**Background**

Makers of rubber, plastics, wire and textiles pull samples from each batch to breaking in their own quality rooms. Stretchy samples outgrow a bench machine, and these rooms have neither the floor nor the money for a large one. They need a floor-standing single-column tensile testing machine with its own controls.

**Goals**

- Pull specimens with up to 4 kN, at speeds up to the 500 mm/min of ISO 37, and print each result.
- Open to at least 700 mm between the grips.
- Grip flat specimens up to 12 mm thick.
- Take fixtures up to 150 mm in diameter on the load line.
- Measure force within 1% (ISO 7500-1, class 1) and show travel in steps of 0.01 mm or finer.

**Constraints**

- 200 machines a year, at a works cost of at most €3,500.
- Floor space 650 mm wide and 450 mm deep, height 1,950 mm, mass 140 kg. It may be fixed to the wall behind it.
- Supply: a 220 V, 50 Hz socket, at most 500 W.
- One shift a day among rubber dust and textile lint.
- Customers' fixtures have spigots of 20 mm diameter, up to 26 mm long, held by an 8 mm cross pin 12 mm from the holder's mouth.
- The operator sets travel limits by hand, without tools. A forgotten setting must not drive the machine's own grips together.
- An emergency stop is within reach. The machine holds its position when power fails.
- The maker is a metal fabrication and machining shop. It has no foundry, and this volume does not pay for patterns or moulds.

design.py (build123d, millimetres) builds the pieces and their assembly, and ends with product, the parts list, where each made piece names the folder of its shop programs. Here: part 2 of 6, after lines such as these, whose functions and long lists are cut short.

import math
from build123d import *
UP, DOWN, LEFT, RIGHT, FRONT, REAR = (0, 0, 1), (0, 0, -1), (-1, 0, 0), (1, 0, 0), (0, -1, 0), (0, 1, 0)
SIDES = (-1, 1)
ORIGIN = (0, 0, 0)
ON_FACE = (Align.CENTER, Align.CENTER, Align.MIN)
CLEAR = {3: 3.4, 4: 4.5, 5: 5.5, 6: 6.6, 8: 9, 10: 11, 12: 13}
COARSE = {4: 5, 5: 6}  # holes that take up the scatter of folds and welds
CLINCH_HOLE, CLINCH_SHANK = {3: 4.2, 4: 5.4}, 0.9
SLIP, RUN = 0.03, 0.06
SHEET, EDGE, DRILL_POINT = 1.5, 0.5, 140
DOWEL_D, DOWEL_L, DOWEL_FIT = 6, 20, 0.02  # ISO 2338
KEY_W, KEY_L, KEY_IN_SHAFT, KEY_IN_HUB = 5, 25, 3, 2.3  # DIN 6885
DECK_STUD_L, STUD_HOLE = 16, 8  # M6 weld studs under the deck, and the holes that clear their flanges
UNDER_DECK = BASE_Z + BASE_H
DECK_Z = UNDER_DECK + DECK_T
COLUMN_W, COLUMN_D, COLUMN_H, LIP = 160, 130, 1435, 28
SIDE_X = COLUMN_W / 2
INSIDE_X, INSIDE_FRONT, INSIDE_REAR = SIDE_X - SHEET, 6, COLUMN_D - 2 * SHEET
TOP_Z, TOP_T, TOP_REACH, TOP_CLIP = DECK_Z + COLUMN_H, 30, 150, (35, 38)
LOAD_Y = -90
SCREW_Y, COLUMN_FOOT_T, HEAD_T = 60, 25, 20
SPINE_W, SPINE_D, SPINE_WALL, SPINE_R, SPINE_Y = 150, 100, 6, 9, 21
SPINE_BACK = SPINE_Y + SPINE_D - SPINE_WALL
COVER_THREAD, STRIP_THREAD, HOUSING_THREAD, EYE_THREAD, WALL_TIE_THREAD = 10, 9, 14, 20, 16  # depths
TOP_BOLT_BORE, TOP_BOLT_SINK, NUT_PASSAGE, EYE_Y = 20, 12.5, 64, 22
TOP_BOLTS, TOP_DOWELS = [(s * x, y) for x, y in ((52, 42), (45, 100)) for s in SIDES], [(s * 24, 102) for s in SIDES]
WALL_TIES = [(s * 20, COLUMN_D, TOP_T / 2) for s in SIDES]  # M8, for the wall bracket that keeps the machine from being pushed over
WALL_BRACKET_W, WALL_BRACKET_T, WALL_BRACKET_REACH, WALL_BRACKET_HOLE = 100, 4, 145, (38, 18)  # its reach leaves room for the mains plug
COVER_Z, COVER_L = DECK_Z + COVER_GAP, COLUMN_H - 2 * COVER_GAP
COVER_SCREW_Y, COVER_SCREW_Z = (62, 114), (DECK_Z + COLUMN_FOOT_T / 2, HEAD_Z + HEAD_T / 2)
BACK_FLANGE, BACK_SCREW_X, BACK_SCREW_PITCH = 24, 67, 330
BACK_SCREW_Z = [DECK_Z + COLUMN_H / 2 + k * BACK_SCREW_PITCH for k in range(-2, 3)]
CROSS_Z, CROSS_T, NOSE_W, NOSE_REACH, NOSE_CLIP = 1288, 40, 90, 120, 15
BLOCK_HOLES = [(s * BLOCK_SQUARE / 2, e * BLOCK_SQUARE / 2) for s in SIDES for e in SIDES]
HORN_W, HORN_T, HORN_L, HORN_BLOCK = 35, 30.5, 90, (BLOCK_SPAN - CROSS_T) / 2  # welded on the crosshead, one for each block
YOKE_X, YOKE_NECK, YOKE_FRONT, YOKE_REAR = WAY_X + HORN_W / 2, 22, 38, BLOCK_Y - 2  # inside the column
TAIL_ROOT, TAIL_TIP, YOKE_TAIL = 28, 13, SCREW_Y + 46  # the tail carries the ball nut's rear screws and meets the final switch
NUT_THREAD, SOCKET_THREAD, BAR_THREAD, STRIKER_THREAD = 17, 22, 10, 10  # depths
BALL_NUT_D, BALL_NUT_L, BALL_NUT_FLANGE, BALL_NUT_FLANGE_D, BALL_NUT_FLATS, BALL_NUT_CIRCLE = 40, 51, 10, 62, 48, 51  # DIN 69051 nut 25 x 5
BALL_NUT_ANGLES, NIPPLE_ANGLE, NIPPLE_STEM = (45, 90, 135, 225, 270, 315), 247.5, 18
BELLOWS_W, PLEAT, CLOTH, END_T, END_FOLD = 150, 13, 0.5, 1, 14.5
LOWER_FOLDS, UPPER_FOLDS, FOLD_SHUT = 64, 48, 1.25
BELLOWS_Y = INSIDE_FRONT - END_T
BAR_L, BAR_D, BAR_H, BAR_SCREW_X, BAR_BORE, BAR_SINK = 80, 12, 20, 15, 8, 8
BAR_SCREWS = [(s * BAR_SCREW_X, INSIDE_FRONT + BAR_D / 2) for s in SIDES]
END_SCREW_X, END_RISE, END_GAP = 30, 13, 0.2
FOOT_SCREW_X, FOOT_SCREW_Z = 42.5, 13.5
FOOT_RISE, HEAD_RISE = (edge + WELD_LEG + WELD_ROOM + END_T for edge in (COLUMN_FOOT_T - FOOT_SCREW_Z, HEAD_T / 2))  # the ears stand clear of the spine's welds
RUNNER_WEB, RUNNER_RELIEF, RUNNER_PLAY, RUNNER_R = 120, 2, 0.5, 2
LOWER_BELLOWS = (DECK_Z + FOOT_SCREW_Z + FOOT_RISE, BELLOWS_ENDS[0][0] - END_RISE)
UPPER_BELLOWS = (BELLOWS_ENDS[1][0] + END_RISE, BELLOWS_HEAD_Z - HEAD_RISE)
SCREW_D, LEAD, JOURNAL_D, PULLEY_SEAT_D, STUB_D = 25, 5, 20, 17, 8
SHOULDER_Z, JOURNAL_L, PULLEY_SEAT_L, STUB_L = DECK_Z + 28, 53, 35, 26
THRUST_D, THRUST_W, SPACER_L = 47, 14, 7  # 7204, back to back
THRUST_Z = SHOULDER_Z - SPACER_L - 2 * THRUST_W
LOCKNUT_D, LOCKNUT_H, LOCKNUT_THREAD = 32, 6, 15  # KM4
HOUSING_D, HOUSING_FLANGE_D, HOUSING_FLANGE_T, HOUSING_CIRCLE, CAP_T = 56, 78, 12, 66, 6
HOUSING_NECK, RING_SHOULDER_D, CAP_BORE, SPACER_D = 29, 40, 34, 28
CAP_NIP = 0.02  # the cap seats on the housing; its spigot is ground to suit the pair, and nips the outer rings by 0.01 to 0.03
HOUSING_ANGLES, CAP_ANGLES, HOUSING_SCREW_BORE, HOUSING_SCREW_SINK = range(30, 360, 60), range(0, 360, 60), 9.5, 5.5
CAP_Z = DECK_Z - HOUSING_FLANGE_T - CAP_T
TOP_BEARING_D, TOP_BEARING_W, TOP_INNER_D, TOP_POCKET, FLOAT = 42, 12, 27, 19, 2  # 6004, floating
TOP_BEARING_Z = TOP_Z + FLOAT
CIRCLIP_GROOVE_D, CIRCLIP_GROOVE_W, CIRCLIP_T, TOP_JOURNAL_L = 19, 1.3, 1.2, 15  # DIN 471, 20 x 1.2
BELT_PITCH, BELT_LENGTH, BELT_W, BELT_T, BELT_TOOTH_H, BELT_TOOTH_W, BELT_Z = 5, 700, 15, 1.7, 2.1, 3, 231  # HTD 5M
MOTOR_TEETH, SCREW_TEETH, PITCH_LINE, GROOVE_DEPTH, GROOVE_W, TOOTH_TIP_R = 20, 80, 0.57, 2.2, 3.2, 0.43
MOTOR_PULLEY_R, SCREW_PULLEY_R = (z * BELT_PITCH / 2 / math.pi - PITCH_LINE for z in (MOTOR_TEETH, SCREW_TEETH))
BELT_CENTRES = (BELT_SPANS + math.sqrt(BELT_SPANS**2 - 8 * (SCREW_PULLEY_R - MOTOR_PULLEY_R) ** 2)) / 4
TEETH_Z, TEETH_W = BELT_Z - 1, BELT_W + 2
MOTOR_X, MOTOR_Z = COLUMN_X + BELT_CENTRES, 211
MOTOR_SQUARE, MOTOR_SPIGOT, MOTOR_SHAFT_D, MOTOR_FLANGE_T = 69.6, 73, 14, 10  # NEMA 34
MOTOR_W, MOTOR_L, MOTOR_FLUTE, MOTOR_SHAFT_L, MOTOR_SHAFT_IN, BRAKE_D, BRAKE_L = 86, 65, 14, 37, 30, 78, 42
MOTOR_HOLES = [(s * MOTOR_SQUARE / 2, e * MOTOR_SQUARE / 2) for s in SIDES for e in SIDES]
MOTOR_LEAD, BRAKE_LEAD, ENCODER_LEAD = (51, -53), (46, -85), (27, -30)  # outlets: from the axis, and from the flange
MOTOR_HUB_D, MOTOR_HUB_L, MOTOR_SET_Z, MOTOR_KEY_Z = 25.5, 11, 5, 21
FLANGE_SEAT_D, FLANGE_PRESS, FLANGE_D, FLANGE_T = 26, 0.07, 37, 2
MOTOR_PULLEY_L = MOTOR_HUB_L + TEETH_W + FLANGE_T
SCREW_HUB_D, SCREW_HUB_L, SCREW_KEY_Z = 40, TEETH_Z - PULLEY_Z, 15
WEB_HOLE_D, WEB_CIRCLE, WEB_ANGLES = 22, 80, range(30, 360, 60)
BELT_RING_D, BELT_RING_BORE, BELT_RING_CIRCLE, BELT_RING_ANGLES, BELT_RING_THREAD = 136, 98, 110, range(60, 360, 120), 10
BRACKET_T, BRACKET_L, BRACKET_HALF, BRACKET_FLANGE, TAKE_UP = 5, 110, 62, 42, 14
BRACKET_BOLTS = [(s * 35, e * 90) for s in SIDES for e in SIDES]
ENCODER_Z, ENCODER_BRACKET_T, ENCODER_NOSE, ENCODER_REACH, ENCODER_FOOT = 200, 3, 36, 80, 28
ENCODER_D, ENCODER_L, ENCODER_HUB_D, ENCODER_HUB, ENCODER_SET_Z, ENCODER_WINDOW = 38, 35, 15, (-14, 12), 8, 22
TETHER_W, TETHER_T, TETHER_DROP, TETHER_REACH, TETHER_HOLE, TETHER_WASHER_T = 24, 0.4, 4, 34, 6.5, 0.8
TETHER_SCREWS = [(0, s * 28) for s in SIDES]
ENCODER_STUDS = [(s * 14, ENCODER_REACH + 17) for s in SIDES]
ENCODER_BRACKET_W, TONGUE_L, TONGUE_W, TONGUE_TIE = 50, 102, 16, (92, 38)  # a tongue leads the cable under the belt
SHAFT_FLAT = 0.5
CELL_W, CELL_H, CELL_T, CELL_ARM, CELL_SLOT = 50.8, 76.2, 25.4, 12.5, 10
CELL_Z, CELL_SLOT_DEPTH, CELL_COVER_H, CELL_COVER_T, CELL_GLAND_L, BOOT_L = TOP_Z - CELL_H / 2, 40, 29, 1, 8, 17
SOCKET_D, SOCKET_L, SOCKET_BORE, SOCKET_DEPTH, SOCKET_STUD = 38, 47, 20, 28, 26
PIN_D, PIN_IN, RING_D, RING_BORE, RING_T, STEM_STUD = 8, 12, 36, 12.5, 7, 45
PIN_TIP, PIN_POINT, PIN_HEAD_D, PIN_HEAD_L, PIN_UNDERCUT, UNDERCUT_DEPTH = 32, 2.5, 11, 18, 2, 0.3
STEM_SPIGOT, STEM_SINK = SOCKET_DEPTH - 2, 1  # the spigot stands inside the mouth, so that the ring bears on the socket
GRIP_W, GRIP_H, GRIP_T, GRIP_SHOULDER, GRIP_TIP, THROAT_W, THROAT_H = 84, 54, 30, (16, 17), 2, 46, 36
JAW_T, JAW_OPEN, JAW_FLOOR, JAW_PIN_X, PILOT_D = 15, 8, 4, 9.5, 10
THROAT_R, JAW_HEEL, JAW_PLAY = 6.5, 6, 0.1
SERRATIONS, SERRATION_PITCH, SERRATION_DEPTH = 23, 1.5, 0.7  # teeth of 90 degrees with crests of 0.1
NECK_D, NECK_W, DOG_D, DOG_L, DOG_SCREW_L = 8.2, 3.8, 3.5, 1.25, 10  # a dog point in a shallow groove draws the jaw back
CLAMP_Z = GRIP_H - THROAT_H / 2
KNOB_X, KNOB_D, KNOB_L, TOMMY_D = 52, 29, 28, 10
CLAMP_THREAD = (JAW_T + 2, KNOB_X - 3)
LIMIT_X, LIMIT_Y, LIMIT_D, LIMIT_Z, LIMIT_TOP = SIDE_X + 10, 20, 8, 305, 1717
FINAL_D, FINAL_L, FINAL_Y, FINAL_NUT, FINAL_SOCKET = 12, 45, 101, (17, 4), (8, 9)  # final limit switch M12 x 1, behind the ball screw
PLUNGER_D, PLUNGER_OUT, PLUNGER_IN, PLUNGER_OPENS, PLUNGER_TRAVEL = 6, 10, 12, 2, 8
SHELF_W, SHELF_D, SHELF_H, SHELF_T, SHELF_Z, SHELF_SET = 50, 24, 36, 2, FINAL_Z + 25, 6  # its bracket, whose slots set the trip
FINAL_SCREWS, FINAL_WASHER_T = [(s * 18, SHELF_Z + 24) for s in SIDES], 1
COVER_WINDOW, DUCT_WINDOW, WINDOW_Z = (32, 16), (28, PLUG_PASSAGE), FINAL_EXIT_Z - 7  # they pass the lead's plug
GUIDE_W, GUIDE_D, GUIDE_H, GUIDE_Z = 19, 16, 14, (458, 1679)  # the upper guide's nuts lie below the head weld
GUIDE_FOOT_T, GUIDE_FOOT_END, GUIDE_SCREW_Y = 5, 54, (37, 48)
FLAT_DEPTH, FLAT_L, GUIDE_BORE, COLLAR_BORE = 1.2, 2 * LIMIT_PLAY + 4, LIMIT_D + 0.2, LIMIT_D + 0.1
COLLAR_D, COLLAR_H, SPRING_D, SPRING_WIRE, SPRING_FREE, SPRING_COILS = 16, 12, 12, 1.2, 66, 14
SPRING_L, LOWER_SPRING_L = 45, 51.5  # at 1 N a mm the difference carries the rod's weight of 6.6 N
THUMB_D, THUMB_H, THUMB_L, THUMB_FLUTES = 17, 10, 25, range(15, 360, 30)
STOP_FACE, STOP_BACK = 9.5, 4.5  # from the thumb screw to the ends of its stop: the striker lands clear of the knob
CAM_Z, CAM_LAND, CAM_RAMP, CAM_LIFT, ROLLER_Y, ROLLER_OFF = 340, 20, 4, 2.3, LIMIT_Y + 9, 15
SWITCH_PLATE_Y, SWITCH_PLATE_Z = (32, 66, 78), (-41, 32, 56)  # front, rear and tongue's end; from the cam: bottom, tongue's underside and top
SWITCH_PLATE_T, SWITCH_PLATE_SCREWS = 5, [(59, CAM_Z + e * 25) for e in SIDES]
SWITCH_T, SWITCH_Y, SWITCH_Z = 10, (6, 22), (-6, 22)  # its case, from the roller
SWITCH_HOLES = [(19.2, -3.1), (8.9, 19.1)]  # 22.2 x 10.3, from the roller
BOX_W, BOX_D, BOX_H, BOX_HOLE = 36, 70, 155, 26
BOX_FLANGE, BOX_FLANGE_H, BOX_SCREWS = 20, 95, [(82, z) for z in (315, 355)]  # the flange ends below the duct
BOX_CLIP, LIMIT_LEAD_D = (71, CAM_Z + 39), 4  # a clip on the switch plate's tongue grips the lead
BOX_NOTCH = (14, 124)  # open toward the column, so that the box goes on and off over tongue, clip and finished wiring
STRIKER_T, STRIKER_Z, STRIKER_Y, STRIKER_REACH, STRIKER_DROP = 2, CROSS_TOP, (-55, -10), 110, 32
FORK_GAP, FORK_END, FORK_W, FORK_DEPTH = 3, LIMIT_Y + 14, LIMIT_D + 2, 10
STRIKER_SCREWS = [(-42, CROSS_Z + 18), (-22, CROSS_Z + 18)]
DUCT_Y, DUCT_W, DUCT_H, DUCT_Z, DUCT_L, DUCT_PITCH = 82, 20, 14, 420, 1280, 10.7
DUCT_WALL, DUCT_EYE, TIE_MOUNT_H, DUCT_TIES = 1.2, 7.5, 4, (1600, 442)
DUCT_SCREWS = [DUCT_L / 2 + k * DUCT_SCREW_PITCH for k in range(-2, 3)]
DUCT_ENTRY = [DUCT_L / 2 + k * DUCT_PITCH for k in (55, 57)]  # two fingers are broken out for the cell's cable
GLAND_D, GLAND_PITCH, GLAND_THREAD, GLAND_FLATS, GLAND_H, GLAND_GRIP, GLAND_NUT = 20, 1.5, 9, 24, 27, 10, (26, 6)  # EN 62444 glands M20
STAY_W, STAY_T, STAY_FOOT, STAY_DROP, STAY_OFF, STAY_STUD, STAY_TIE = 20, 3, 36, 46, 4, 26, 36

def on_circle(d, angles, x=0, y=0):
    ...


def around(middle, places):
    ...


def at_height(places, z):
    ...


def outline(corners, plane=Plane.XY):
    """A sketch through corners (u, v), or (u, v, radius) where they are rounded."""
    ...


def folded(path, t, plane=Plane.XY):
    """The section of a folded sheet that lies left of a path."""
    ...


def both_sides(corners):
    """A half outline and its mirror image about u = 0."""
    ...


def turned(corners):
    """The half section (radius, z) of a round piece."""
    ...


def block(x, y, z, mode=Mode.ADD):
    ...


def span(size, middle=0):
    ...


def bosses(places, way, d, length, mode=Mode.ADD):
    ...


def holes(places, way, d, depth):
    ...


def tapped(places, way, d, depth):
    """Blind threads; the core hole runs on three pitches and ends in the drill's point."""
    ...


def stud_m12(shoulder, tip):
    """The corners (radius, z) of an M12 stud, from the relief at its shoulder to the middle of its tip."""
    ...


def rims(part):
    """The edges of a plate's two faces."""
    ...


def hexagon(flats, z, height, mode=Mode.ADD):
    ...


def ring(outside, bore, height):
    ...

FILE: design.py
def make_top_plate():
    bolts = [(0, LOAD_Y), *TOP_BOLTS]
    with BuildPart() as part:
        extrude(outline(both_sides([(SIDE_X - TOP_CLIP[0], -TOP_REACH), (SIDE_X, TOP_CLIP[1] - TOP_REACH), (SIDE_X, COLUMN_D, 3)])), TOP_T, UP)
        holes([(0, SCREW_Y, 0)], UP, TOP_BEARING_D, TOP_POCKET)  # H7 for a 6004, whose outer ring floats
        chamfer(rims(part), EDGE)
        holes(at_height(bolts, 0), UP, CLEAR[12], TOP_T)
        holes(at_height(bolts, TOP_T), DOWN, TOP_BOLT_BORE, TOP_BOLT_SINK)
        holes(at_height(TOP_DOWELS, 0), UP, DOWEL_D + DOWEL_FIT, TOP_T)
        tapped([(0, EYE_Y, TOP_T)], DOWN, 12, EYE_THREAD)  # for a lifting eye
        tapped(WALL_TIES, FRONT, 8, WALL_TIE_THREAD)
    return part.part


def make_wall_bracket():
    reach, (x, z) = WALL_BRACKET_REACH, WALL_BRACKET_HOLE
    with BuildPart() as part:  # a channel, open at the top; y = 0 lies on the top plate's rear edge
        extrude(folded([(0, TOP_T), (0, 0), (reach, 0), (reach, TOP_T)], WALL_BRACKET_T, Plane.YZ), WALL_BRACKET_W / 2, both=True)
        holes([(u, 0, w) for u, _, w in WALL_TIES], REAR, CLEAR[8], WALL_BRACKET_T)
        holes([(s * x, reach, z) for s in SIDES], FRONT, CLEAR[8], WALL_BRACKET_T)  # for the wall screws
    return part.part


def column_cover(with_limits):
    """The right-hand cover: front lip, side and rear flange."""
    rear = COLUMN_D - SHEET
    with BuildPart() as part:
        extrude(folded([(SIDE_X - LIP, 0), (SIDE_X, 0), (SIDE_X, rear), (SIDE_X - BACK_FLANGE, rear)], SHEET), COVER_L, UP)
        holes([(SIDE_X, y, z - COVER_Z) for y in COVER_SCREW_Y for z in COVER_SCREW_Z], LEFT, COARSE[4], SHEET)
        holes([(BACK_SCREW_X, rear, z - COVER_Z) for z in BACK_SCREW_Z], FRONT, CLINCH_HOLE[4], SHEET)
        if with_limits:
            holes([(SIDE_X, y, z - COVER_Z) for y, z in side_nuts()], LEFT, CLINCH_HOLE[4], SHEET)
            with BuildSketch(Plane.YZ.offset(INSIDE_X)), Locations((DUCT_Y, WINDOW_Z - COVER_Z)):
                SlotOverall(*COVER_WINDOW, rotation=90)  # under the duct
            extrude(amount=SHEET, mode=Mode.SUBTRACT)
    return part.part


def side_nuts():
    """Where the limit guides, switch plate, switch box and duct screw to the right cover."""
    return [(y, z) for z in GUIDE_Z for y in GUIDE_SCREW_Y] + SWITCH_PLATE_SCREWS + BOX_SCREWS + [(DUCT_Y, DUCT_Z + z) for z in DUCT_SCREWS]


def make_right_cover():
    return column_cover(True)


def make_left_cover():
    plain = column_cover(False)
    with BuildPart() as part:
        mirror(plain, Plane.YZ)
    return part.part


def make_column_back():
    with BuildPart() as part:
        block(span(COLUMN_W - 4 * SHEET), (0, COVER_L), (0, SHEET))
        holes([(s * BACK_SCREW_X, z - COVER_Z, 0) for s in SIDES for z in BACK_SCREW_Z], UP, COARSE[4], SHEET)
    return part.part


def bellows(length, folds):
    """Pleated cloth with a flat end fold for each end strip."""
    rise = (length - 2 * CLOTH) / (2 * folds)
    depth, cloth = math.sqrt(PLEAT**2 - rise**2), CLOTH * PLEAT / rise
    creases = [(depth * (1 - k % 2), CLOTH + k * rise) for k in range(2 * folds + 1)]
    with BuildPart() as part:
        extrude(outline(creases + [(y + cloth, z) for y, z in reversed(creases)], Plane.YZ), BELLOWS_W / 2, both=True)
        for z in (0, length - CLOTH):
            block(span(BELLOWS_W), (2 * END_T, END_FOLD), (z, z + CLOTH))
    return part.part


def make_lower_bellows():
    return bellows(LOWER_BELLOWS[1] - LOWER_BELLOWS[0], LOWER_FOLDS)


def make_upper_bellows():
    return bellows(UPPER_BELLOWS[1] - UPPER_BELLOWS[0], UPPER_FOLDS)


def bellows_strip(width, screw_x, drop, rise):
    extrude(folded([(END_FOLD, rise), (0, rise), (0, END_GAP - drop)], END_T, Plane.YZ), width / 2, both=True)
    holes([(s * screw_x, 0, 0) for s in SIDES], REAR, CLEAR[4], END_T)


def make_bellows_end():
    with BuildPart() as part:
        bellows_strip(BELLOWS_W, END_SCREW_X, BAR_H / 2, END_RISE)
    return part.part


def bellows_runner(screw_x, drop, rise):
    """A bellows' outer strip; its ears run between the covers' lips and the spine."""
    side, front, rear = INSIDE_X - RUNNER_PLAY, SHEET + RUNNER_PLAY - BELLOWS_Y, SPINE_Y - RUNNER_PLAY - BELLOWS_Y
    web, root = RUNNER_WEB / 2, 2 * END_T + RUNNER_RELIEF
    ear = [(web, root), (web + RUNNER_RELIEF, root), *[(*corner, RUNNER_R) for corner in ((web + RUNNER_RELIEF, front), (side, front), (side, rear), (web, rear))]]
    with BuildPart() as part:
        bellows_strip(RUNNER_WEB, screw_x, drop, rise)
        for s in SIDES:
            extrude(outline([(s * x, *rest) for x, *rest in ear], Plane.XY.offset(rise)), END_T, DOWN)
    return part.part


def make_bellows_foot():
    return bellows_runner(FOOT_SCREW_X, FOOT_SCREW_Z, FOOT_RISE)


def make_bellows_head():
    return bellows_runner(END_SCREW_X, HEAD_T / 2, HEAD_RISE)


def make_bellows_bar():
    with BuildPart() as part:
        block(span(BAR_L), (0, BAR_D), span(BAR_H))
        holes([(s * BAR_SCREW_X, BAR_D / 2, BAR_H / 2) for s in SIDES], DOWN, CLEAR[4], BAR_H)
        holes([(s * BAR_SCREW_X, BAR_D / 2, BAR_H / 2) for s in SIDES], DOWN, BAR_BORE, BAR_SINK)
        holes([(s * END_SCREW_X, 0, 0) for s in SIDES], REAR, 4, BAR_D)  # M4
    return part.part


# ---------------------------------------------------------------- Crosshead


def make_crosshead():
    nose = [(NOSE_W / 2 - NOSE_CLIP, -NOSE_REACH), (NOSE_W / 2, NOSE_CLIP - NOSE_REACH)]
    yoke = [(NOSE_W / 2, YOKE_NECK, 12), (YOKE_X, YOKE_FRONT, 8), (YOKE_X, YOKE_REAR), (TAIL_ROOT, YOKE_REAR, 12), (TAIL_TIP, YOKE_TAIL, 8)]
    with BuildPart() as part:
        extrude(outline(both_sides(nose + yoke)), CROSS_T, UP)
        chamfer(rims(part), EDGE)
        holes([(0, SCREW_Y, 0)], UP, BALL_NUT_D, CROSS_T)  # H7
        chamfer(part.edges(Select.LAST).group_by(Axis.Z)[-1], EDGE)
        tapped(at_height(on_circle(BALL_NUT_CIRCLE, BALL_NUT_ANGLES, 0, SCREW_Y), CROSS_T), DOWN, 6, NUT_THREAD)
        tapped([(0, LOAD_Y, CROSS_T)], DOWN, 12, SOCKET_THREAD)
        for z, way in ((0, UP), (CROSS_T, DOWN)):
            tapped(at_height(BAR_SCREWS, z), way, 4, BAR_THREAD)
        tapped([(NOSE_W / 2, y, z - CROSS_Z) for y, z in STRIKER_SCREWS], LEFT, 5, STRIKER_THREAD)
    return part.part


def make_crosshead_horn():
    with BuildPart() as part:  # the block's seat is y = 0
        block(span(HORN_W), (-HORN_T, 0), (0, HORN_L))
        holes([(x, 0, HORN_BLOCK + z) for x, z in BLOCK_HOLES], FRONT, CLEAR[4], HORN_T)
    return part.part


def make_grease_nipple():
    head = [(0, 0), (3.2, 0), (2.3, 2.5), (2.3, 3.5), (3.25, 5, 1), (2, 7.5), (0, 7.5)]
    with BuildPart() as part:  # DIN 71412 A, on an extension
        hexagon(7, 0, NIPPLE_STEM)
        revolve(turned([(r, NIPPLE_STEM + z, *radius) for r, z, *radius in head]), Axis.Z)
    return part.part


def make_ball_nut():
    nipple = make_grease_nipple()
    with BuildPart() as part:
        with BuildSketch():
            Circle(BALL_NUT_FLANGE_D / 2)
            Rectangle(BALL_NUT_FLATS, BALL_NUT_FLANGE_D, mode=Mode.INTERSECT)
        extrude(amount=BALL_NUT_FLANGE)
        bosses([ORIGIN], DOWN, BALL_NUT_D - SLIP, BALL_NUT_L - BALL_NUT_FLANGE)
        holes([(0, 0, BALL_NUT_FLANGE)], DOWN, SCREW_D + 0.1, BALL_NUT_L)
        holes(at_height(on_circle(BALL_NUT_CIRCLE, BALL_NUT_ANGLES), 0), UP, CLEAR[6], BALL_NUT_FLANGE)
        with Locations(*at_height(on_circle(BALL_NUT_CIRCLE, [NIPPLE_ANGLE]), BALL_NUT_FLANGE)):
            add(nipple)  # upright and clear of the screws' heads: a grease gun's hose reaches it over the lowered upper bellows
    return part.part


def make_striker():
    x, (front, rear) = NOSE_W / 2, STRIKER_Y
    with BuildPart() as part:
        extrude(folded([(STRIKER_REACH, 0), (x, 0), (x, -STRIKER_DROP)], STRIKER_T, Plane.XZ.offset(-rear)), rear - front, FRONT)
        block((SIDE_X + FORK_GAP, STRIKER_REACH), (rear, FORK_END), (-STRIKER_T, 0))
        with BuildSketch():
            with Locations((LIMIT_X - FORK_DEPTH / 2, LIMIT_Y)):
                SlotCenterToCenter(FORK_DEPTH, FORK_W)  # fork round the limit rod
        extrude(amount=-STRIKER_T, mode=Mode.SUBTRACT)
        holes([(x, y, z - STRIKER_Z) for y, z in STRIKER_SCREWS], RIGHT, CLEAR[5], STRIKER_T)
    return part.part


# ---------------------------------------------------------------- Drive


def key_seat(d, z):
    """DIN 6885 seat for a key 5 x 5, toward +x."""
    with BuildSketch(Plane.YZ.offset(d / 2 - KEY_IN_SHAFT)) as seat:
        with Locations((0, z)):
            SlotOverall(KEY_L, KEY_W, rotation=90)
    extrude(seat.sketch, KEY_IN_SHAFT, mode=Mode.SUBTRACT)


def keyway(d, length):
    """DIN 6885 way in a hub for a key 5 x 5, toward +x."""
    block((0, d / 2 + KEY_IN_HUB), span(KEY_W), (0, length), Mode.SUBTRACT)


def shaft_flat(d, z):
    """A flat for a set screw, toward +x."""
    block((d / 2 - SHAFT_FLAT, d), span(d), z, Mode.SUBTRACT)


def make_key():
    with BuildPart() as part:
        with BuildSketch(Plane.YZ):
            SlotOverall(KEY_L, KEY_W, rotation=90)
        extrude(amount=KEY_W)
    return part.part


def make_ball_screw():
    top, seat, stub = TOP_BEARING_Z - SHOULDER_Z, -JOURNAL_L - PULLEY_SEAT_L, -JOURNAL_L - PULLEY_SEAT_L - STUB_L
    journal, pulley, clip = JOURNAL_D / 2, (PULLEY_SEAT_D - SLIP) / 2, top + TOP_BEARING_W
    groove = [(journal, clip), (CIRCLIP_GROOVE_D / 2, clip), (CIRCLIP_GROOVE_D / 2, clip + CIRCLIP_GROOVE_W), (journal, clip + CIRCLIP_GROOVE_W)]
    with BuildPart() as part:  # the ball track is left plain
        revolve(turned([(0, stub), (STUB_D / 2 - EDGE, stub), (STUB_D / 2, stub + EDGE), (STUB_D / 2, seat), (pulley - EDGE, seat), (pulley, seat + EDGE),
                        (pulley, -JOURNAL_L), (journal, -JOURNAL_L), (journal, 0), (SCREW_D / 2, 0), (SCREW_D / 2, top), (journal, top), *groove,
                        (journal, top + TOP_JOURNAL_L - EDGE), (journal - EDGE, top + TOP_JOURNAL_L), (0, top + TOP_JOURNAL_L)]), Axis.Z)
        key_seat(PULLEY_SEAT_D, seat + SCREW_KEY_Z)
        shaft_flat(STUB_D, span(8, ENCODER_Z + ENCODER_SET_Z - SHOULDER_Z))
    return part.part


def make_circlip():
    eyes = [(s * 3, -11.7) for s in SIDES]
    with BuildPart() as part:
        with BuildSketch():
            with Locations((0, 0.6)):
                Circle(11.5)
            with Locations(*eyes):
                Circle(2)
                Circle(1, mode=Mode.SUBTRACT)
            Circle(CIRCLIP_GROOVE_D / 2, mode=Mode.SUBTRACT)
            Rectangle(1.6, JOURNAL_D, align=(Align.CENTER, Align.MAX), mode=Mode.SUBTRACT)
        extrude(amount=CIRCLIP_T)
    return part.part


def bearing_ring(bore, split, outside, width, inner):
    """A ring of a sealed ball bearing. The balls go with the inner ring, as one bead in the outer ring's track"""
    track, ball = split / 2, 0.28 * (split - bore)
    low, high = (bore / 2, track - 0.05) if inner else (track + 0.05, outside / 2)
    with BuildPart() as part:
        with BuildSketch(Plane.XZ) as section:
            with Locations(((low + high) / 2, width / 2)):
                Rectangle(high - low, width)
            fillet(section.vertices().group_by(Axis.X)[0 if inner else -1], 0.6)
            with Locations((track, width / 2)):
                Circle(ball if inner else ball + 0.05, mode=Mode.ADD if inner else Mode.SUBTRACT)
        revolve(axis=Axis.Z)
    return part.part


def make_bearing_housing():
    r, flange, bore, low, top = (HOUSING_D - SLIP) / 2, HOUSING_FLANGE_D / 2, THRUST_D / 2, -HOUSING_FLANGE_T, SHOULDER_Z - DECK_Z
    neck, shoulder, floor = HOUSING_NECK / 2, RING_SHOULDER_D / 2, top - SPACER_L
    with BuildPart() as part:  # H7 for two 7204; the neck forms a gap seal round the spacer
        revolve(turned([(bore + EDGE, low), (flange - EDGE, low), (flange, low + EDGE), (flange, -EDGE), (flange - EDGE, 0), (r, 0), (r, top - 1), (r - 1, top),
                        (neck, top), (neck, floor + 1), (shoulder, floor + 1), (shoulder, floor), (bore, floor), (bore, low + 1)]), Axis.Z)
        holes(at_height(on_circle(HOUSING_CIRCLE, HOUSING_ANGLES), 0), DOWN, CLEAR[5], HOUSING_FLANGE_T)
        holes(at_height(on_circle(HOUSING_CIRCLE, HOUSING_ANGLES), low), UP, HOUSING_SCREW_BORE, HOUSING_SCREW_SINK)
        holes(at_height(on_circle(HOUSING_CIRCLE, CAP_ANGLES), low), UP, 5, HOUSING_FLANGE_T)  # M5, for the cap
    return part.part


def make_bearing_cap():
    flange, spigot, top = HOUSING_FLANGE_D / 2, THRUST_D / 2 - 0.1, THRUST_Z + CAP_NIP - CAP_Z
    with BuildPart() as part:  # the screws' preload goes from the flange straight into the housing; only the nip passes through the outer rings
        revolve(turned([(CAP_BORE / 2, 0), (flange - EDGE, 0), (flange, EDGE), (flange, CAP_T), (spigot, CAP_T), (spigot, top - EDGE),
                        (spigot - EDGE, top), (RING_SHOULDER_D / 2, top), (RING_SHOULDER_D / 2, CAP_T), (CAP_BORE / 2, CAP_T)]), Axis.Z)
        holes(at_height(on_circle(HOUSING_CIRCLE, CAP_ANGLES), 0), UP, CLEAR[5], CAP_T)
    return part.part


def make_bearing_spacer():
    return ring(SPACER_D, JOURNAL_D + 0.1, SPACER_L)

def make_locknut():
    with BuildPart() as part:
        revolve(turned([(JOURNAL_D / 2, 0), (LOCKNUT_D / 2, 0), (LOCKNUT_D / 2, LOCKNUT_H - 1.5), (13, LOCKNUT_H), (JOURNAL_D / 2, LOCKNUT_H)]), Axis.Z)
        with PolarLocations(LOCKNUT_D / 2, 4):
            Box(4, 4, LOCKNUT_H, align=ON_FACE, mode=Mode.SUBTRACT)
    return part.part


def pulley_teeth(radius, teeth, z):
    """The section of an HTD 5M pulley."""
    with BuildSketch(Plane.XY.offset(z)) as wheel:
        Circle(radius)
        with PolarLocations(radius, teeth):
            SlotOverall(2 * GROOVE_DEPTH, GROOVE_W, mode=Mode.SUBTRACT)
        fillet([corner for corner in wheel.vertices() if math.hypot(corner.X, corner.Y) > radius - 0.01], TOOTH_TIP_R)
    return wheel.sketch


def hub_bore(d, length):
    """The corners (radius, z) of a hub's bore with its lead-ins, from the top down."""
    return [(d / 2 + EDGE, length), (d / 2, length - EDGE), (d / 2, EDGE), (d / 2 + EDGE, 0)]


def make_screw_pulley():
    hub, length = SCREW_HUB_D / 2, PULLEY_SEAT_L
    with BuildPart() as part:
        extrude(pulley_teeth(SCREW_PULLEY_R, SCREW_TEETH, SCREW_HUB_L), TEETH_W)
        holes([ORIGIN], UP, PULLEY_SEAT_D, length)  # H7
        revolve(turned([(hub - EDGE, 0), (hub, EDGE), (hub, length), *hub_bore(PULLEY_SEAT_D, length)]), Axis.Z)
        keyway(PULLEY_SEAT_D, length)
        holes(at_height(on_circle(WEB_CIRCLE, WEB_ANGLES), SCREW_HUB_L), UP, WEB_HOLE_D, TEETH_W)
        holes([(0, 0, SCREW_HUB_L / 2)], RIGHT, 5, hub)  # M5, on the key
        tapped(at_height(on_circle(BELT_RING_CIRCLE, BELT_RING_ANGLES), SCREW_HUB_L), UP, 4, BELT_RING_THREAD)
    return part.part


def make_belt_ring():
    with BuildPart() as part:  # the shafts stand upright: this ring under the big pulley keeps the belt from running off
        with BuildSketch():
            Circle(BELT_RING_D / 2)
            Circle(BELT_RING_BORE / 2, mode=Mode.SUBTRACT)
        extrude(amount=SHEET)
        holes(at_height(on_circle(BELT_RING_CIRCLE, BELT_RING_ANGLES), 0), UP, CLEAR[4], SHEET)
    return part.part


def make_motor_pulley():
    hub, seat, length, low = MOTOR_HUB_D / 2, (FLANGE_SEAT_D + FLANGE_PRESS) / 2, MOTOR_PULLEY_L, MOTOR_HUB_L - FLANGE_T
    with BuildPart() as part:
        extrude(pulley_teeth(MOTOR_PULLEY_R, MOTOR_TEETH, MOTOR_HUB_L), TEETH_W)
        holes([ORIGIN], UP, MOTOR_SHAFT_D, length)  # H7
        revolve(turned([(hub - EDGE, 0), (hub, EDGE), (hub, low - 1), (seat, low), (seat, length - 0.4), (seat - 0.2, length),
                        *hub_bore(MOTOR_SHAFT_D, length)]), Axis.Z)
        keyway(MOTOR_SHAFT_D, length)
        holes([(0, 0, MOTOR_SET_Z)], LEFT, 4, MOTOR_HUB_D)  # M4, across from the key, where the hub is thickest
    return part.part


def make_pulley_flange():
    bore, r = FLANGE_SEAT_D / 2, FLANGE_D / 2
    with BuildPart() as part:
        revolve(turned([(bore, 0.3), (bore + 0.3, 0), (r - 2.5, 0), (r, 0.6), (r, FLANGE_T), (bore, FLANGE_T)]), Axis.Z)
    return part.part


def belt_half(extra):
    """The belt's way from the back of the screw's pulley to the back of the motor's, at a distance outside their teeth."""
    big, small = SCREW_PULLEY_R + extra, MOTOR_PULLEY_R + extra
    leaves = math.degrees(math.acos((big - small) / BELT_CENTRES))
    with BuildLine() as way:
        first = CenterArc((0, 0), big, 180, leaves - 180)
        Line(first @ 1, on_circle(2 * small, [leaves], BELT_CENTRES)[0])
        CenterArc((BELT_CENTRES, 0), small, leaves, -leaves)
    return way.wire()


def belt_face(extra):
    half = belt_half(extra)
    with BuildSketch() as area:
        with BuildLine():
            add(half)
            mirror(about=Plane.XZ)
        make_face()
    return area.sketch


def make_belt():
    back, inside, pitch_line = belt_face(BELT_T), belt_face(0), belt_half(PITCH_LINE)
    teeth = BELT_LENGTH // BELT_PITCH // 2
    half = [(pitch_line @ (k / teeth), pitch_line % (k / teeth)) for k in range(teeth + 1)]
    with BuildPart() as part:
        with BuildSketch():
            add(back)
            add(inside, mode=Mode.SUBTRACT)
            with Locations(*[Pos(at.X, s * at.Y) * Rot(Z=s * math.degrees(math.atan2(-way.X, way.Y))) for at, way in half for s in SIDES]):
                with Locations(((PITCH_LINE + BELT_TOOTH_H - 1) / 2, 0)):
                    SlotOverall(PITCH_LINE + BELT_TOOTH_H + 1, BELT_TOOTH_W)
        extrude(amount=BELT_W)
    return part.part


def make_motor_bracket():
    y, top = BRACKET_HALF, UNDER_DECK - BRACKET_T - MOTOR_Z
    hat = [(-y - BRACKET_FLANGE, top), (-y, top), (-y, 0), (y, 0), (y, top), (y + BRACKET_FLANGE, top)]
    with BuildPart() as part:
        extrude(folded(hat, BRACKET_T, Plane.YZ), BRACKET_L / 2, both=True)
        holes([ORIGIN], UP, MOTOR_SPIGOT + 0.2, BRACKET_T)
        holes(at_height(MOTOR_HOLES, 0), UP, 5, BRACKET_T)  # M5
        with BuildSketch(Plane.XY.offset(top)):
            with Locations(*BRACKET_BOLTS):
                SlotCenterToCenter(TAKE_UP, CLEAR[8])  # belt take-up
        extrude(amount=BRACKET_T, mode=Mode.SUBTRACT)
    return part.part


def make_motor_case():
    with BuildPart() as part:
        with BuildSketch():
            RectangleRounded(MOTOR_W, MOTOR_W, 5)
        extrude(amount=-MOTOR_L)
        with Locations((0, 0, -MOTOR_L)), GridLocations(MOTOR_W, MOTOR_W, 2, 2):
            Box(2 * MOTOR_FLUTE, 2 * MOTOR_FLUTE, MOTOR_L - MOTOR_FLANGE_T, align=ON_FACE, mode=Mode.SUBTRACT)
        bosses([ORIGIN], UP, MOTOR_SPIGOT, 2)
        bosses([(0, 0, -MOTOR_L)], DOWN, BRAKE_D, BRAKE_L)
        bosses([(MOTOR_LEAD[0], 0, MOTOR_LEAD[1])], LEFT, 12, 8)
        bosses([(0, *BRAKE_LEAD)], FRONT, 12, 8)
        holes(at_height(MOTOR_HOLES, 0), DOWN, CLEAR[5], MOTOR_FLANGE_T)
        holes([(0, 0, -MOTOR_SHAFT_IN)], UP, MOTOR_SHAFT_D + 0.1, MOTOR_L)
    return part.part


def make_motor_shaft():
    with BuildPart() as part:
        bosses([(0, 0, -MOTOR_SHAFT_IN)], UP, MOTOR_SHAFT_D - SLIP, MOTOR_SHAFT_IN + MOTOR_SHAFT_L)
        key_seat(MOTOR_SHAFT_D, MOTOR_KEY_Z)
    return part.part


def make_encoder_bracket():
    top = UNDER_DECK - ENCODER_BRACKET_T - ENCODER_Z
    section = [(-ENCODER_NOSE, 0), (ENCODER_REACH, 0), (ENCODER_REACH, top), (ENCODER_REACH + ENCODER_FOOT, top)]
    with BuildPart() as part:
        extrude(folded(section, ENCODER_BRACKET_T, Plane.YZ), ENCODER_BRACKET_W / 2, both=True)
        with BuildSketch():
            with Locations((0, TONGUE_TIE[1])):
                RectangleRounded(TONGUE_L, TONGUE_W, 3, align=(Align.MIN, Align.CENTER))
            with Locations(*around(TONGUE_TIE, [(0, s * TONGUE_W / 2) for s in SIDES])):
                SlotOverall(8, 6, rotation=90, mode=Mode.SUBTRACT)  # notches for a tie
        extrude(amount=ENCODER_BRACKET_T)
        holes([ORIGIN], UP, ENCODER_WINDOW, ENCODER_BRACKET_T)
        holes(at_height(TETHER_SCREWS, 0), UP, 4, ENCODER_BRACKET_T)  # M4
        holes(at_height(ENCODER_STUDS, top), UP, STUD_HOLE, ENCODER_BRACKET_T)
    return part.part


def make_encoder_case():
    r, bore, low = ENCODER_D / 2, ENCODER_HUB_D / 2 + 0.05, -TETHER_DROP - ENCODER_L
    with BuildPart() as part:
        revolve(turned([(0, low), (r, low, 2), (r, -TETHER_DROP), (bore, -TETHER_DROP), (bore, ENCODER_HUB[0]), (0, ENCODER_HUB[0])]), Axis.Z)
        bosses([(ENCODER_LEAD[0], 0, ENCODER_LEAD[1])], LEFT, 9, 9)
    return part.part


def make_encoder_shaft():
    low, high = ENCODER_HUB
    with BuildPart() as part:  # hollow: the encoder rides on the ball screw's end, which centres it
        bosses([(0, 0, low)], UP, ENCODER_HUB_D, high - low)
        holes([(0, 0, low)], UP, STUB_D + SLIP, high - low)
        holes([(0, 0, ENCODER_SET_Z)], RIGHT, 4, ENCODER_HUB_D / 2)
    return part.part


def make_encoder_tether():
    y = ENCODER_D / 2 + 2
    hat = both_sides([(-TETHER_REACH, -TETHER_T), (-y, -TETHER_T), (-y, -TETHER_DROP)])
    with BuildPart() as part:  # a spring plate that only keeps the case from turning; its wide holes take up the bracket's scatter
        extrude(folded(hat, TETHER_T, Plane.YZ), TETHER_W / 2, both=True)
        holes([ORIGIN], DOWN, ENCODER_HUB_D + 2, TETHER_DROP)
        holes(at_height(TETHER_SCREWS, 0), DOWN, TETHER_HOLE, TETHER_T)
    return part.part


# ---------------------------------------------------------------- Load string


def make_load_cell():
    slot_z = (CELL_H - CELL_SLOT) / 2 - CELL_ARM
    with BuildPart() as part:
        with BuildSketch(Plane.XZ):
            Rectangle(CELL_W, CELL_H)
            with Locations(*[(s * CELL_W / 2, s * slot_z) for s in SIDES]):
                SlotOverall(2 * CELL_SLOT_DEPTH, CELL_SLOT, mode=Mode.SUBTRACT)
        extrude(amount=CELL_T / 2, both=True)
        Box(CELL_W + 2 * CELL_COVER_T, CELL_T + 2 * CELL_COVER_T, CELL_COVER_H)  # cover over the gauges
        holes([(0, 0, CELL_H / 2)], DOWN, 12, CELL_ARM)  # M12
        holes([(0, 0, -CELL_H / 2)], UP, 12, CELL_ARM)  # M12
        with BuildSketch(Plane.YZ.offset(CELL_W / 2)):
            RegularPolygon(5.5, 6)
        extrude(amount=CELL_GLAND_L)
        holes([(CELL_W / 2 + CELL_GLAND_L, 0, 0)], LEFT, 6, 2)
        holes([(CELL_W / 2 + CELL_GLAND_L - 2, 0, 0)], LEFT, 8, 3)
    return part.part


def make_cell_boot():
    with BuildPart() as part:
        revolve(turned([(0, -5), (4, -5), (4, -2), (3, -2), (3, 0), (4.5, 0), (3.2, BOOT_L), (0, BOOT_L)]), Axis.Z)
    return part.part


def make_socket():
    r, bore = SOCKET_D / 2, SOCKET_BORE / 2
    with BuildPart() as part:  # mouth 20 H8 at z = 0
        revolve(turned([(0, -SOCKET_DEPTH), (bore, -SOCKET_DEPTH), (bore, -EDGE), (bore + EDGE, 0), (r - 1, 0), (r, -1), (r, 1 - SOCKET_L), (r - 1, -SOCKET_L),
                        *stud_m12(-SOCKET_L, -SOCKET_L - SOCKET_STUD)]), Axis.Z)
        holes([(-r, 0, -PIN_IN)], RIGHT, PIN_D, SOCKET_D)  # H7
        holes([(0, -r, -PIN_IN)], REAR, PIN_D, SOCKET_D)  # H7
    return part.part


def make_grip_stem():
    r, end = (SOCKET_BORE - RUN) / 2, -STEM_SPIGOT
    with BuildPart() as part:
        revolve(turned([(0, end), (r - 1, end), (r, end + 1), (r, -STEM_SINK), *stud_m12(-STEM_SINK, STEM_STUD)]), Axis.Z)
        holes([(-SOCKET_BORE / 2, 0, -PIN_IN)], RIGHT, PIN_D, SOCKET_BORE)  # H7
    return part.part


def make_lock_ring():
    with BuildPart() as part:
        Cylinder(RING_D / 2, RING_T, align=ON_FACE)
        chamfer(part.edges().filter_by(GeomType.CIRCLE), 0.8)
        holes([ORIGIN], UP, RING_BORE, RING_T)
    return part.part


def make_cross_pin():
    r, head, shoulder, end = (PIN_D - RUN) / 2, PIN_HEAD_D / 2, SOCKET_D / 2, SOCKET_D / 2 + PIN_HEAD_L
    undercut = [(r, shoulder - PIN_UNDERCUT), (r - UNDERCUT_DEPTH, shoulder - PIN_UNDERCUT), (r - UNDERCUT_DEPTH, shoulder)]
    with BuildPart() as part:
        revolve(turned([(0, -PIN_TIP), (r - 1, -PIN_TIP), (r, PIN_POINT - PIN_TIP), *undercut, (head, shoulder), (head, end - EDGE), (head - EDGE, end), (0, end)]), Axis.Z)
    return part.part


def make_grip_body():
    x = GRIP_W / 2
    half = [(x - GRIP_SHOULDER[0], 0), (x, GRIP_SHOULDER[1]), (x, GRIP_H - GRIP_TIP), (x - GRIP_TIP, GRIP_H),
            (THROAT_W / 2, GRIP_H), (THROAT_W / 2, GRIP_H - THROAT_H, THROAT_R)]
    with BuildPart() as part:
        extrude(outline(both_sides(half), Plane.XZ), GRIP_T / 2, both=True)
        chamfer(part.edges().group_by(Axis.Y)[0] + part.edges().group_by(Axis.Y)[-1], EDGE)
        holes([ORIGIN], UP, 12, GRIP_H - THROAT_H)  # M12
        holes([(-x, 0, CLAMP_Z)], RIGHT, 12, GRIP_W)  # M12
    return part.part


def serrations():
    return [(k - (SERRATIONS - 1) / 2) * SERRATION_PITCH for k in range(SERRATIONS)]


def make_jaw():
    low, high, deep = JAW_PLAY - THROAT_H / 2, THROAT_H / 2, SERRATION_DEPTH  # its heel slides on the throat's floor, which keeps it from turning
    teeth = [corner for z in reversed(serrations()) for corner in ((0, z + deep), (deep, z), (0, z - deep))]
    with BuildPart() as part:
        extrude(outline([(0, low), (JAW_T - JAW_HEEL, low), (JAW_T, low + JAW_HEEL), (JAW_T, high), (0, high), *teeth], Plane.XZ), GRIP_T / 2, both=True)
        holes([(JAW_T, 0, 0)], LEFT, PILOT_D, JAW_T - JAW_FLOOR)
        fillet(part.edges().filter_by(GeomType.CIRCLE).sort_by(Axis.X)[0], EDGE)
        holes([(JAW_PIN_X, -GRIP_T / 2, 0)], REAR, 5, GRIP_T)  # M5 right through, so that one jaw serves both sides
    return part.part


def make_clamp_screw():
    pilot, knob, end, (near, far) = (PILOT_D - 2 * JAW_PLAY) / 2, KNOB_D / 2, KNOB_X + KNOB_L, span(NECK_W, JAW_PIN_X)
    neck = [(pilot, near), (NECK_D / 2, near), (NECK_D / 2, far), (pilot, far)]
    with BuildPart() as part:  # M12; z = 0 is the jaw's face
        revolve(turned([(0, JAW_FLOOR), (pilot - EDGE, JAW_FLOOR), (pilot, JAW_FLOOR + EDGE), *neck, (pilot, JAW_T + EDGE), (6, CLAMP_THREAD[0]), (6, KNOB_X),
                        (knob - 1.5, KNOB_X), (knob, KNOB_X + 1.5), (knob, end - 1.5), (knob - 1.5, end), (0, end)]), Axis.Z)
        holes([(-knob, 0, KNOB_X + KNOB_L / 2)], RIGHT, TOMMY_D, KNOB_D)  # for a tommy bar
    return part.part


# ---------------------------------------------------------------- Travel limits


def make_limit_rod():
    with BuildPart() as part:
        Cylinder(LIMIT_D / 2, LIMIT_TOP - LIMIT_Z, align=ON_FACE)
        for z in GUIDE_Z:  # flats under the guides' screws bound its travel and keep it from turning
            block(span(LIMIT_D), (-LIMIT_D / 2, FLAT_DEPTH - LIMIT_D / 2), span(FLAT_L, z - LIMIT_Z), Mode.SUBTRACT)
    return part.part


def make_limit_guide():
    wall, y, end = SIDE_X - LIMIT_X, GUIDE_D / 2, GUIDE_FOOT_END - LIMIT_Y
    nose, foot = wall + GUIDE_W, wall + GUIDE_FOOT_T
    with BuildPart() as part:
        extrude(outline([(wall, -y), (nose, -y, 1), (nose, y, 1), (foot, y, 3.5), (foot, end), (wall, end)]), GUIDE_H / 2, both=True)
        holes([(0, 0, GUIDE_H / 2)], DOWN, GUIDE_BORE, GUIDE_H)
        holes([ORIGIN], FRONT, 4, y)  # M4
        holes([(wall, v - LIMIT_Y, 0) for v in GUIDE_SCREW_Y], RIGHT, CLEAR[4], GUIDE_FOOT_T)
    return part.part


def rod_collar(low, high):
    with BuildPart() as part:
        bosses([(0, 0, low)], UP, COLLAR_D, high - low)
        chamfer(part.edges().filter_by(GeomType.CIRCLE), EDGE)
        holes([(0, 0, low)], UP, COLLAR_BORE, high - low)
        holes([ORIGIN], FRONT, 4, COLLAR_D / 2)  # M4
    return part.part


def make_collar():
    return rod_collar(*span(COLLAR_H))


def make_travel_stop():
    return rod_collar(-STOP_BACK, STOP_FACE)


def make_thumb_screw():
    with BuildPart() as part:
        revolve(turned([(0, 0), (1.5, 0), (2, 0.5), (2, THUMB_L + 3), (0, THUMB_L + 3)]), Axis.Z)
        hexagon(7, THUMB_L + 3, 3)
    return part.part


def make_thumb_knob():
    screw = make_thumb_screw()
    with BuildPart() as part:
        revolve(turned([(0, THUMB_L), (THUMB_D / 2, THUMB_L, 2), (THUMB_D / 2, THUMB_L + THUMB_H, 3), (0, THUMB_L + THUMB_H)]), Axis.Z)
        holes(at_height(on_circle(THUMB_D + 0.8, THUMB_FLUTES), THUMB_L), UP, 1.6, THUMB_H)
        add(screw, mode=Mode.SUBTRACT)
    return part.part


def make_limit_spring():
    return ring(SPRING_D, SPRING_D - 2 * SPRING_WIRE, SPRING_L)


def make_lower_limit_spring():
    return ring(SPRING_D, SPRING_D - 2 * SPRING_WIRE, LOWER_SPRING_L)


def make_limit_cam():
    r, land, end = COLLAR_D / 2, CAM_LAND / 2, CAM_LAND / 2 + CAM_RAMP
    with BuildPart() as part:
        revolve(turned([(0, -end), (r - CAM_LIFT, -end), (r, -land), (r, land), (r - CAM_LIFT, end), (0, end)]), Axis.Z)
        holes([(0, 0, end)], DOWN, COLLAR_BORE, 2 * end)
        holes([ORIGIN], FRONT, 4, r)  # M4
    return part.part


def switch_places():
    """The two switches' rollers, above and below the cam, as (height, turn)."""
    return [(CAM_Z + ROLLER_OFF, 0), (CAM_Z - ROLLER_OFF, 180)]


def switch_screws():
    return [(ROLLER_Y + y, CAM_Z + e * (ROLLER_OFF + z)) for e in (1, -1) for y, z in SWITCH_HOLES]


def make_switch_plate():
    (front, rear, tongue), (low, step, high) = SWITCH_PLATE_Y, SWITCH_PLATE_Z
    corners = [(front, low), (rear, low), (rear, step), (tongue, step), (tongue, high), (front, high)]
    with BuildPart() as part:
        extrude(outline([(*corner, 2) for corner in corners], Plane.YZ), SWITCH_PLATE_T, RIGHT)
        holes([(0, y, z - CAM_Z) for y, z in SWITCH_PLATE_SCREWS], RIGHT, CLEAR[4], SWITCH_PLATE_T)
        holes([(0, y, z - CAM_Z) for y, z in switch_screws()], RIGHT, 3, SWITCH_PLATE_T)  # M3
        holes([(0, BOX_CLIP[0], BOX_CLIP[1] - CAM_Z)], RIGHT, 4, SWITCH_PLATE_T)  # M4
    return part.part


def make_limit_switch():
    with BuildPart() as part:
        block(span(SWITCH_T), SWITCH_Y, SWITCH_Z)
        block(span(4.1), (6, 14), span(4.1), Mode.SUBTRACT)
        holes([(-SWITCH_T / 2, y, z) for y, z in SWITCH_HOLES], RIGHT, 3.1, SWITCH_T)
    return part.part


def make_switch_roller():
    with BuildPart() as part:
        bosses([(-2, 0, 0)], RIGHT, 6, 4)
        block(span(4), (0, 11.5), span(4))
    return part.part


def make_final_switch():
    with BuildPart() as part:  # its plug's pins are left out
        Cylinder(FINAL_D / 2, FINAL_L, align=ON_FACE)
        bosses([(0, 0, FINAL_L)], UP, *FINAL_SOCKET)  # IEC 61076-2-104, M8
        holes([ORIGIN], UP, PLUNGER_D + 0.1, PLUNGER_IN + PLUNGER_TRAVEL)
    return part.part


def make_final_plunger():
    r = PLUNGER_D / 2
    with BuildPart() as part:
        revolve(turned([(0, -PLUNGER_OUT), (r, -PLUNGER_OUT, 2), (r, PLUNGER_IN), (0, PLUNGER_IN)]), Axis.Z)
    return part.part


def make_final_bracket():
    with BuildPart() as part:  # its leg lies on the spine's rear wall, at y = 0
        extrude(folded([(-SHELF_D, 0), (0, 0), (0, SHELF_H)], SHELF_T, Plane.YZ), SHELF_W / 2, both=True)
        holes([(0, FINAL_Y - SPINE_BACK, 0)], UP, FINAL_D + 0.3, SHELF_T)
        with BuildSketch(Plane.XZ), Locations(*around((0, -SHELF_Z), FINAL_SCREWS)):
            SlotCenterToCenter(SHELF_SET, CLEAR[5], rotation=90)
        extrude(amount=SHELF_T, mode=Mode.SUBTRACT)
    return part.part


def make_switch_box():
    with BuildPart() as part:
        extrude(folded([(0, 0), (BOX_W, 0), (BOX_W, BOX_D), (SHEET, BOX_D), (SHEET, BOX_D + BOX_FLANGE)], SHEET), BOX_H - SHEET, UP)
        block((0, 3 * SHEET), (BOX_D - SHEET, BOX_D + BOX_FLANGE), (BOX_FLANGE_H, BOX_H), Mode.SUBTRACT)
        holes([(0, y, z - DECK_Z) for y, z in BOX_SCREWS], RIGHT, CLEAR[4], SHEET)
        block((0, BOX_NOTCH[0]), (BOX_D - SHEET, BOX_D), (BOX_FLANGE_H, BOX_NOTCH[1]), Mode.SUBTRACT)
    return part.part


def make_switch_box_top():
    with BuildPart() as part:
        extrude(outline([(0, 0), (BOX_W, 0, 2 * SHEET), (BOX_W, BOX_D, 2 * SHEET), (0, BOX_D)]), SHEET, UP)
        holes([(LIMIT_X - SIDE_X, LIMIT_Y, 0)], UP, BOX_HOLE, SHEET)
    return part.part


def slotted_duct(width, height, length, pitch, screws, broken_out=()):
    """Wiring duct along z, its back at x = 0; broken_out is the stretch of the front wall whose fingers are taken off."""
    y = width / 2
    wall = [(0, y), (height - 2.6, y), (height - 2.6, y - 0.5), (height - 1.4, y - 0.5), (height - 1.4, y), (height, y), (height, y - DUCT_WALL), (DUCT_WALL, y - DUCT_WALL)]
    with BuildPart() as part:
        extrude(outline(wall + [(u, -v) for u, v in reversed(wall)]), length, UP)
        with BuildSketch(Plane.XZ):
            with Locations((0, length / 2)), GridLocations(0, pitch, 1, int(length / pitch) - 1):
                with Locations((DUCT_EYE, 0)):
                    Circle(2.8)
                with Locations((DUCT_EYE + height / 2, 0)):
                    Rectangle(height, 2.5 if height < 20 else 4)
        extrude(amount=y, both=True, mode=Mode.SUBTRACT)
        if broken_out:
            block((4, height), (-y, 0), broken_out, Mode.SUBTRACT)
        holes([(0, 0, z) for z in screws], RIGHT, CLEAR[4], DUCT_WALL)
    return part.part


def make_duct():
    plain = slotted_duct(DUCT_W, DUCT_H, DUCT_L, DUCT_PITCH, DUCT_SCREWS, DUCT_ENTRY)
    with BuildPart() as part:
        add(plain)
        with BuildSketch(Plane.YZ), Locations((0, WINDOW_Z - DUCT_Z)):
            SlotOverall(*DUCT_WINDOW, rotation=90)  # smaller than the cover's window, so that the lead meets no steel edge
        extrude(amount=DUCT_WALL, mode=Mode.SUBTRACT)
    return part.part


def duct_lid(width, height, length):
    y = width / 2
    skirt = [(height + 1, y + 0.8), (height - 2.5, y + 0.8), (height - 2.5, y), (height - 1.5, y - 0.4), (height - 1.5, y), (height, y)]
    with BuildPart() as part:
        extrude(outline(skirt + [(u, -v) for u, v in reversed(skirt)]), length, UP)
    return part.part


def make_tie_mount():
    with BuildPart() as part:
        Box(12, 12, 1, align=ON_FACE)
        Box(5, 8, TIE_MOUNT_H, align=ON_FACE)
        block(span(5), span(4), (1, TIE_MOUNT_H - 1), Mode.SUBTRACT)
    return part.part


def grommet(hole, bore, wall):
    r, flange, barb = hole / 2, hole / 2 + 1.5, hole / 2 + 0.8
    with BuildPart() as part:  # pushed in from outside until its tapered lip springs out behind the wall
        revolve(turned([(bore / 2, -2), (flange, -2, 1.4), (flange, 0), (r, 0), (r, wall), (barb, wall), (r - EDGE, wall + 2), (bore / 2, wall + 2)]), Axis.Z)
    return part.part


# ---------------------------------------------------------------- Cabinet


def make_cable_stay():
    with BuildPart() as part:  # hangs under the deck beside a cable way; a tie sits in its notches
        extrude(folded([(STAY_FOOT, 0), (0, 0), (0, -STAY_DROP)], STAY_T, Plane.XZ), STAY_W / 2, both=True)
        with BuildSketch(Plane.YZ):
            with Locations(*[(s * STAY_W / 2, -STAY_TIE) for s in SIDES]):
                SlotOverall(10, 6)
        extrude(amount=STAY_T, mode=Mode.SUBTRACT)
        holes([(STAY_STUD, 0, 0)], DOWN, STUD_HOLE, STAY_T)
    return part.part


def cable_gland(bundle, d=GLAND_D, flats=GLAND_FLATS, height=GLAND_H):
    """A gland as it is tightened on its bundle; z = 0 is the wall's face."""
    r, dome, passage, seal = d / 2, flats / 2 - EDGE, 0.7 * d, height - GLAND_GRIP
    with BuildPart() as part:  # a seal for two cables has a hole for each
        revolve(turned([(0, -GLAND_THREAD), (r, -GLAND_THREAD), (r, seal), (dome, seal), (dome, height, d / 4), (0, height)]), Axis.Z)
        hexagon(flats, 0, 5)
        hexagon(flats, 9, height - 16)
        holes([(0, 0, height)], DOWN, bundle, GLAND_GRIP)
        holes([(0, 0, seal)], DOWN, passage, seal + GLAND_THREAD)
    return part.part
